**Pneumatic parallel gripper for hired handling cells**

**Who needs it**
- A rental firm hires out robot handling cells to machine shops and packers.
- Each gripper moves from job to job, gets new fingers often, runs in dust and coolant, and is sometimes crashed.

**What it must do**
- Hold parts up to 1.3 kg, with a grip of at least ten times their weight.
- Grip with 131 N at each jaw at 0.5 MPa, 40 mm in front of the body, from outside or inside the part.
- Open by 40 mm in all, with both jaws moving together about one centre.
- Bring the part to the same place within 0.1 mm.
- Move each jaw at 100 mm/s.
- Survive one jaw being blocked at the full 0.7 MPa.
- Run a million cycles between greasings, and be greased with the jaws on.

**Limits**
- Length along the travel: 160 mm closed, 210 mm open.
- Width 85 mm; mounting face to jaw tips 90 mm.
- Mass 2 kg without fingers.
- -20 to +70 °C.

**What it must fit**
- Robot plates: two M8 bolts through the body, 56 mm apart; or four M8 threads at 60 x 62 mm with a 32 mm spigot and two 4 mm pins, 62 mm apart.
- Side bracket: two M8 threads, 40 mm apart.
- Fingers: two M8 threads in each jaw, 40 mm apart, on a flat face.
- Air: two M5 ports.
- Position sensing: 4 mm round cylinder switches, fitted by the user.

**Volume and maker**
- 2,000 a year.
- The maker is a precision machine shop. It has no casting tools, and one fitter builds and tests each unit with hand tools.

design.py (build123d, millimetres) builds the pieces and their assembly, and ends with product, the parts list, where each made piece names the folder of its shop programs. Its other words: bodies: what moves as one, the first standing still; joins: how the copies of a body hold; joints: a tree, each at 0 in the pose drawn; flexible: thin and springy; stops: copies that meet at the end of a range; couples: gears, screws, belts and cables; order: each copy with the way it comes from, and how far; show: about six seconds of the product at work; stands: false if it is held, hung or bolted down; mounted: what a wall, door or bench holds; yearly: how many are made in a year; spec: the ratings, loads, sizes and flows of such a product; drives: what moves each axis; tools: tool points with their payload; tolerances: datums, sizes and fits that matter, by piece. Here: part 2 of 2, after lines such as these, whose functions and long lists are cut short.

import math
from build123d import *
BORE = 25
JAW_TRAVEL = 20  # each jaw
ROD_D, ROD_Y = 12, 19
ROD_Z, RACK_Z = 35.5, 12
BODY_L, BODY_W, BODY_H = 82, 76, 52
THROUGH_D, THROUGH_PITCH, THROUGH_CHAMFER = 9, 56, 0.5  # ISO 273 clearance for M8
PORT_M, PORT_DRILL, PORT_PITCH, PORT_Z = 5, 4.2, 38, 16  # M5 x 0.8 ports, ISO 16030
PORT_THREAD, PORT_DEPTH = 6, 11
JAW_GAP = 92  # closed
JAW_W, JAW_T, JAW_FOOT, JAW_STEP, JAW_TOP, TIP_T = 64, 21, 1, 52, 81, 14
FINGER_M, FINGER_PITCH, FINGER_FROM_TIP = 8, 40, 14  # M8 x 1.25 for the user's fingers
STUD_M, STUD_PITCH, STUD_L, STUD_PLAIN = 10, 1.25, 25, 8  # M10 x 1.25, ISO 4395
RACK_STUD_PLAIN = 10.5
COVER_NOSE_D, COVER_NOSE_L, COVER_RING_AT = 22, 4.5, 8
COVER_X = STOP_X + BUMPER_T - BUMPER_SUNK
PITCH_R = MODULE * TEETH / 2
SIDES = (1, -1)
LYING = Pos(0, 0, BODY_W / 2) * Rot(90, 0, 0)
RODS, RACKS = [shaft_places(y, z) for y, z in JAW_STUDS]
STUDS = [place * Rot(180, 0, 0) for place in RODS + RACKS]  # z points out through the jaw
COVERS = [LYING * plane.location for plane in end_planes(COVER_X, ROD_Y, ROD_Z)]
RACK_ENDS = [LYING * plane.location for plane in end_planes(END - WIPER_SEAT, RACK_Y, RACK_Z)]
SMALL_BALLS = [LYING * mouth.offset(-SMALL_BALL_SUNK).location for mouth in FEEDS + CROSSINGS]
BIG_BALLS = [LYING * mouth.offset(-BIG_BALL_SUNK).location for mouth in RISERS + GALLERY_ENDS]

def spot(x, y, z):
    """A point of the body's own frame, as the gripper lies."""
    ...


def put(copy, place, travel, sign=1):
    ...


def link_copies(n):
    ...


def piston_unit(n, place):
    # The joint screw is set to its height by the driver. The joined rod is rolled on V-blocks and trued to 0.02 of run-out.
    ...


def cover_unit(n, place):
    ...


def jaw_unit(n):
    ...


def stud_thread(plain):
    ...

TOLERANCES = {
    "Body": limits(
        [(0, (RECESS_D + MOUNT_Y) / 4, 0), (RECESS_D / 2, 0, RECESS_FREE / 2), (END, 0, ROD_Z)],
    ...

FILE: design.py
GRIP, TOP_GRIP = 131, 183  # N at each jaw, at 5 and at 7 bar, after the friction of seals and bushes
FINGER_REACH = 40  # from the body's ribs to where the user's fingers grip
PISTON_AREA = math.pi / 4 * (BORE ** 2 - ROD_D ** 2)
ANODISED, STAINLESS, NITRILE = "#c9cacc anodised aluminium", "polished stainless steel", {"material": "rubber NBR", "finish": "black rubber"}

# Supply: filtered air, 1.5 to 7 bar, from the user's 5/2 valve to the two M5 ports. There are no electrics; slot switches are sold apart.
# Grease: lithium soap, NLGI 2, fit for NBR. A film goes on bores, seals, shafts and stud threads; 3 g on the teeth, the axle's journal, the shims and in the pocket.
# The air needs no oil. Teeth and journal are greased again every 1.5 million cycles, with the pinion cover off; it goes back with fresh soft sealant round its rim and in its thread.
# The jaws close to 5 mm from the body: the guard belongs to the user's machine.
# They let go when the air fails: two pilot-operated check valves with hand release come in the box, in short hoses for the ports.
product = {
    "name": "Wide-opening pneumatic parallel gripper, 25 mm bore, 40 mm stroke",
    "yearly": 2000,
    "pieces": {
        "Body": {"folder": "body", "material": "aluminium 6063-T6", "finish": ANODISED},
        "Jaw": {"folder": "jaw", "material": "aluminium 6063-T6", "finish": ANODISED},
        "Piston rod": {"folder": "piston_rod", "material": "stainless steel 303", "finish": STAINLESS, "threads": [stud_thread(STUD_PLAIN)]},
        "Tail rod": {"folder": "tail_rod", "material": "stainless steel 303", "finish": STAINLESS},
        "Rack": {"folder": "rack", "material": "stainless steel 420", "finish": STAINLESS, "threads": [stud_thread(RACK_STUD_PLAIN)]},
        "Piston": {"folder": "piston", "material": "aluminium 6061-T6", "finish": "aluminium"},
        "Magnet holder": {"folder": "magnet_holder", "material": "aluminium 6061-T6", "finish": "aluminium"},
        "Rod cover": {"folder": "rod_cover", "material": "aluminium 6061-T6", "finish": ANODISED},
        "Bumper": {"folder": "bumper", "material": "TPU", "finish": "#d9c58c plastic"},
        "Pinion": {"folder": "pinion", "material": "alloy steel 42CrMo4", "finish": "blackened steel"},
        "Pinion axle": {"folder": "pinion_axle", "material": "stainless steel 420", "finish": "stainless steel"},
        "Pinion cover": {"folder": "pinion_cover", "material": "aluminium 6061-T6", "finish": ANODISED},
        "Piston seal": {"bought": "double-acting pneumatic piston seal 25 x 18 x 2.4, NBR", **NITRILE, "grams": 0.7},
        "Rod seal": {"bought": "pneumatic rod seal with wiper lip 12 x 18 x 3.5, NBR u-cup", **NITRILE, "grams": 0.5},
        "Rack wiper": {"bought": "press-in rod wiper 14 x 18 x 3, NBR on a steel ring", **NITRILE, "grams": 0.7},
        "Piston O-ring": {"bought": "ORING 9x1.5", **NITRILE},
        "Cover O-ring": {"bought": "ORING 22x1.5", **NITRILE},
        "Magnet": {"bought": "ring magnet 22 x 16 x 4, magnetised along, bonded neodymium, Br 0.5 T", "material": "bonded neodymium magnet", "finish": "dark grey plastic", "grams": 3.6},
        "Joint screw, thread lock": {"bought": "ISO4026 M6x25", "finish": "stainless steel"},
        "Rod bush": {"bought": "wrapped composite bush 12 x 14 x 10", "material": "mild steel strip with sintered bronze and PTFE lining", "finish": "tin-plated steel", "grams": 3.1},
        "Rack bush": {"bought": "wrapped composite bush 14 x 16 x 10", "material": "mild steel strip with sintered bronze and PTFE lining", "finish": "tin-plated steel", "grams": 3.5},
        "Cover circlip": {"bought": "bore circlip DIN 472 26 x 1.2, groove 27.2 x 1.3", "material": "spring steel", "finish": "blackened spring steel", "grams": 1.6},
        "Pinion circlip": {"bought": "bore circlip DIN 472 32 x 1.2, groove 33.7 x 1.3", "material": "spring steel", "finish": "blackened spring steel", "grams": 2.2},
        "Wave washer": {"bought": "wave spring washer 8 x 14 x 0.15, for 8 mm shaft, 25 N", "material": "spring steel", "finish": "bright steel", "grams": 0.12, "flexible": True},
        "Shim ring": {"bought": "shim ring 8 x 14 x 0.2, steel, DIN 988", "material": "steel strip, cold rolled", "finish": "steel", "grams": 0.16},
        "Lock nut": {"bought": "ISO10511 M10x1.25", "finish": STAINLESS},
        "Flat washer": {"bought": "support washer DIN 988 S 10 x 16 x 1.2, hardened", "material": "spring steel", "finish": "zinc steel", "grams": 1.15},
        "Rack washer": {"bought": "support washer DIN 988 S 12 x 18 x 1.2, hardened", "material": "spring steel", "finish": "zinc steel", "grams": 1.33},
        "Conical washer": {"bought": "conical spring washer JIS B 1251 1L for M10, 21 x 10.5 x 1.8", "material": "spring steel", "finish": "zinc steel", "grams": 3.7},
        "Finger insert": {"bought": "wire thread insert M8 x 1.25, 12 long, stainless steel", "material": "stainless steel", "finish": "stainless steel", "grams": 1.9},
        "Small ball plug": {"bought": "BALL 2", "finish": STAINLESS},
        "Large ball plug": {"bought": "BALL 4", "finish": STAINLESS},
    },
    "bodies": {"body": ["Body-1"], "left jaw": link_copies(1), "right jaw": link_copies(2), "pinion": ["Pinion-1"]},
    "joins": [
        ["Pinion axle-1", "Body-1", "press"],
        *[[f"Small ball plug-{n}", "Body-1", "press"] for n in range(1, len(SMALL_BALLS) + 1)],
        *[[f"Large ball plug-{n}", "Body-1", "press"] for n in range(1, len(BIG_BALLS) + 1)],
        *[[f"{piece}-{n}", "Body-1", "press"] for piece in ("Rack bush", "Rack wiper") for n in range(1, 5)],
        *[[f"Rod bush-{n}", f"Rod cover-{n}", "press"] for n in range(1, 5)],
        # The wire inserts are wound in with a tool, and grip their threads by their own spring
        *[[f"Finger insert-{k}", f"Jaw-{n}", "press"] for n in (1, 2) for k in (n, n + 2)],
        *[[f"Bumper-{n}", f"Rod cover-{n}", "snap"] for n in range(1, 5)],
        # The circlips don't snap in by a push: pliers close them and let them spring into their grooves
        *[[f"Cover circlip-{n}", "Body-1", "snap"] for n in range(1, 5)],
        ["Pinion circlip-1", "Body-1", "snap"],
    ],
    "joints": [
        {"name": "left jaw", "type": "slide", "on": "body", "moves": "left jaw", "at": spot(0, ROD_Y, ROD_Z), "axis": [-1, 0, 0], "range": [0, JAW_TRAVEL]},
        {"name": "pinion", "type": "hinge", "on": "body", "moves": "pinion", "at": spot(0, 0, RACK_Z), "axis": [0, 1, 0], "range": [0, math.degrees(JAW_TRAVEL / PITCH_R)]},
        {"name": "right jaw", "type": "slide", "on": "body", "moves": "right jaw", "at": spot(0, -ROD_Y, ROD_Z), "axis": [1, 0, 0], "range": [0, JAW_TRAVEL]},
    ],
    "couples": [
        {"follows": "pinion", "drive": "left jaw", "ratio": math.degrees(1 / PITCH_R), "between": ["Pinion-1", "Rack-1"]},
        {"follows": "right jaw", "drive": "pinion", "ratio": math.radians(PITCH_R), "between": ["Rack-2", "Pinion-1"]},
    ],
    "stops": [
        {"joint": "left jaw", "at": 0, "between": ["Magnet holder-1", "Bumper-1"]},
        {"joint": "left jaw", "at": JAW_TRAVEL, "between": ["Piston-1", "Bumper-3"]},
        {"joint": "right jaw", "at": 0, "between": ["Magnet holder-2", "Bumper-4"]},
        {"joint": "right jaw", "at": JAW_TRAVEL, "between": ["Piston-2", "Bumper-2"]},
    ],
    "drives": [{"joint": "left jaw", "by": ["Body-1", "Piston-1"], "rated": 2 * GRIP, "peak": 2 * TOP_GRIP, "speed": 100}],
    "tools": [{"on": "Jaw-1", "at": spot(-JAW_GAP / 2, 0, JAW_TOP - FINGER_FROM_TIP), "payload_kg": 1.3}],
    "order": [
        {"put": ["Body-1"]},
        *[put(f"Small ball plug-{n}", place, 6) for n, place in enumerate(SMALL_BALLS, 1)],
        *[put(f"Large ball plug-{n}", place, 8) for n, place in enumerate(BIG_BALLS, 1)],
        # A mandrel's collar stops each rack bush level with the floor of its wiper's seat
        *[put(f"Rack bush-{n}", place, 18) for n, place in enumerate(RACK_ENDS, 1)],
        put("Pinion axle-1", LYING, 40, -1),
        # Bores, seals and shafts go in greased
        *[step for n, place in enumerate(RODS, 1) for step in (piston_unit(n, place), put(f"@piston unit {n}", place, 115, -1))],
        *[step for n, place in enumerate(COVERS, 1) for step in (cover_unit(n, place), put(f"@cover unit {n}", place, 60), put(f"Cover circlip-{n}", place, 40))],
        # The racks go in with their teeth inward, and the jaws go over their flats
        *[put(f"Rack-{n}", place, 115, -1) for n, place in enumerate(RACKS, 1)],
        *[put(f"Rack wiper-{n}", place, 40) for n, place in enumerate(RACK_ENDS, 1)],
        *[put(f"{piece}-{n}", place, 30, -1) for piece, places in (("Flat washer", RODS), ("Rack washer", RACKS)) for n, place in enumerate(places, 1)],
        *[step for n, place in enumerate(RODS, 1) for step in (jaw_unit(n), put(f"@jaw unit {n}", place, 30, -1))],
        # Each jaw is clamped 2 mm open, which bares the rod's flats for a spanner; the jaw itself holds the rack.
        # 10 N m on the piston rods (5 kN), 18 N m on the racks (10 kN)
        *[put(f"{piece}-{n}", place, 20) for n, place in enumerate(STUDS, 1) for piece in ("Conical washer", "Lock nut")],
        # Both jaws closed: the greased pinion, picked for this body, goes between racks that can no longer turn, and sets the timing.
        # The cover goes in with soft sealant round its rim and in its thread
        put("Pinion-1", LYING, 20, -1), put("Shim ring-1", LYING, 12, -1), put("Wave washer-1", LYING, 12, -1), put("Shim ring-2", LYING, 12, -1),
        put("Pinion cover-1", LYING, 10, -1), put("Pinion circlip-1", LYING, 6, -1),
    ],
    "show": [
        {"move": {"left jaw": JAW_TRAVEL}, "seconds": 1.2}, {"move": {"left jaw": JAW_TRAVEL / 4}, "seconds": 1.2}, {"move": {"left jaw": JAW_TRAVEL / 4}, "seconds": 0.8},
        {"move": {"left jaw": JAW_TRAVEL}, "seconds": 1.2}, {"move": {"left jaw": 0}, "seconds": 1.4},
    ],
    "tolerances": TOLERANCES,
    "stands": False,
    "mounted": ["Body-1"],
    "spec": {
        "size": [JAW_GAP + 2 * STUD_L, JAW_TOP, BODY_W],
        "grams": 1650,
        "celsius": [-20, 70],
        "mates": [["Body-1", "M8"], ["Body-1", "M5"], ["Body-1", f"holes {THROUGH_PITCH}"], ["Finger insert-1", "M8"], ["Finger insert-2", "M8"]],
        # Each port reaches one end of the upper bore and the opposite end of the lower one
        "flows": [{"of": "air", "bar": 7, "bore": 1.5, "in": spot(s * PORT_PITCH / 2, BODY_W / 2 - PORT_THREAD / 2, PORT_Z),
                   "out": spot(-s * (COVER_X + COVER_NOSE_L / 2), -ROD_Y, ROD_Z + (BORE + COVER_NOSE_D) / 4)} for s in SIDES],
        "work": [{"drive": "left jaw", "by": "fluid", "out": "right jaw", "travel": JAW_TRAVEL, "newtons": 2 * GRIP, "rated": round(2 * PISTON_AREA * 0.5)}],
        "loads": [{"in": "Body-1", "bar": 7},
                  *[{"on": f"Jaw-{n}", "newtons": TOP_GRIP, "way": [s, 0, 0], "at": spot(s * JAW_GAP / 2, 0, BODY_H + FINGER_REACH)} for n, s in ((1, -1), (2, 1))]],
    },
}
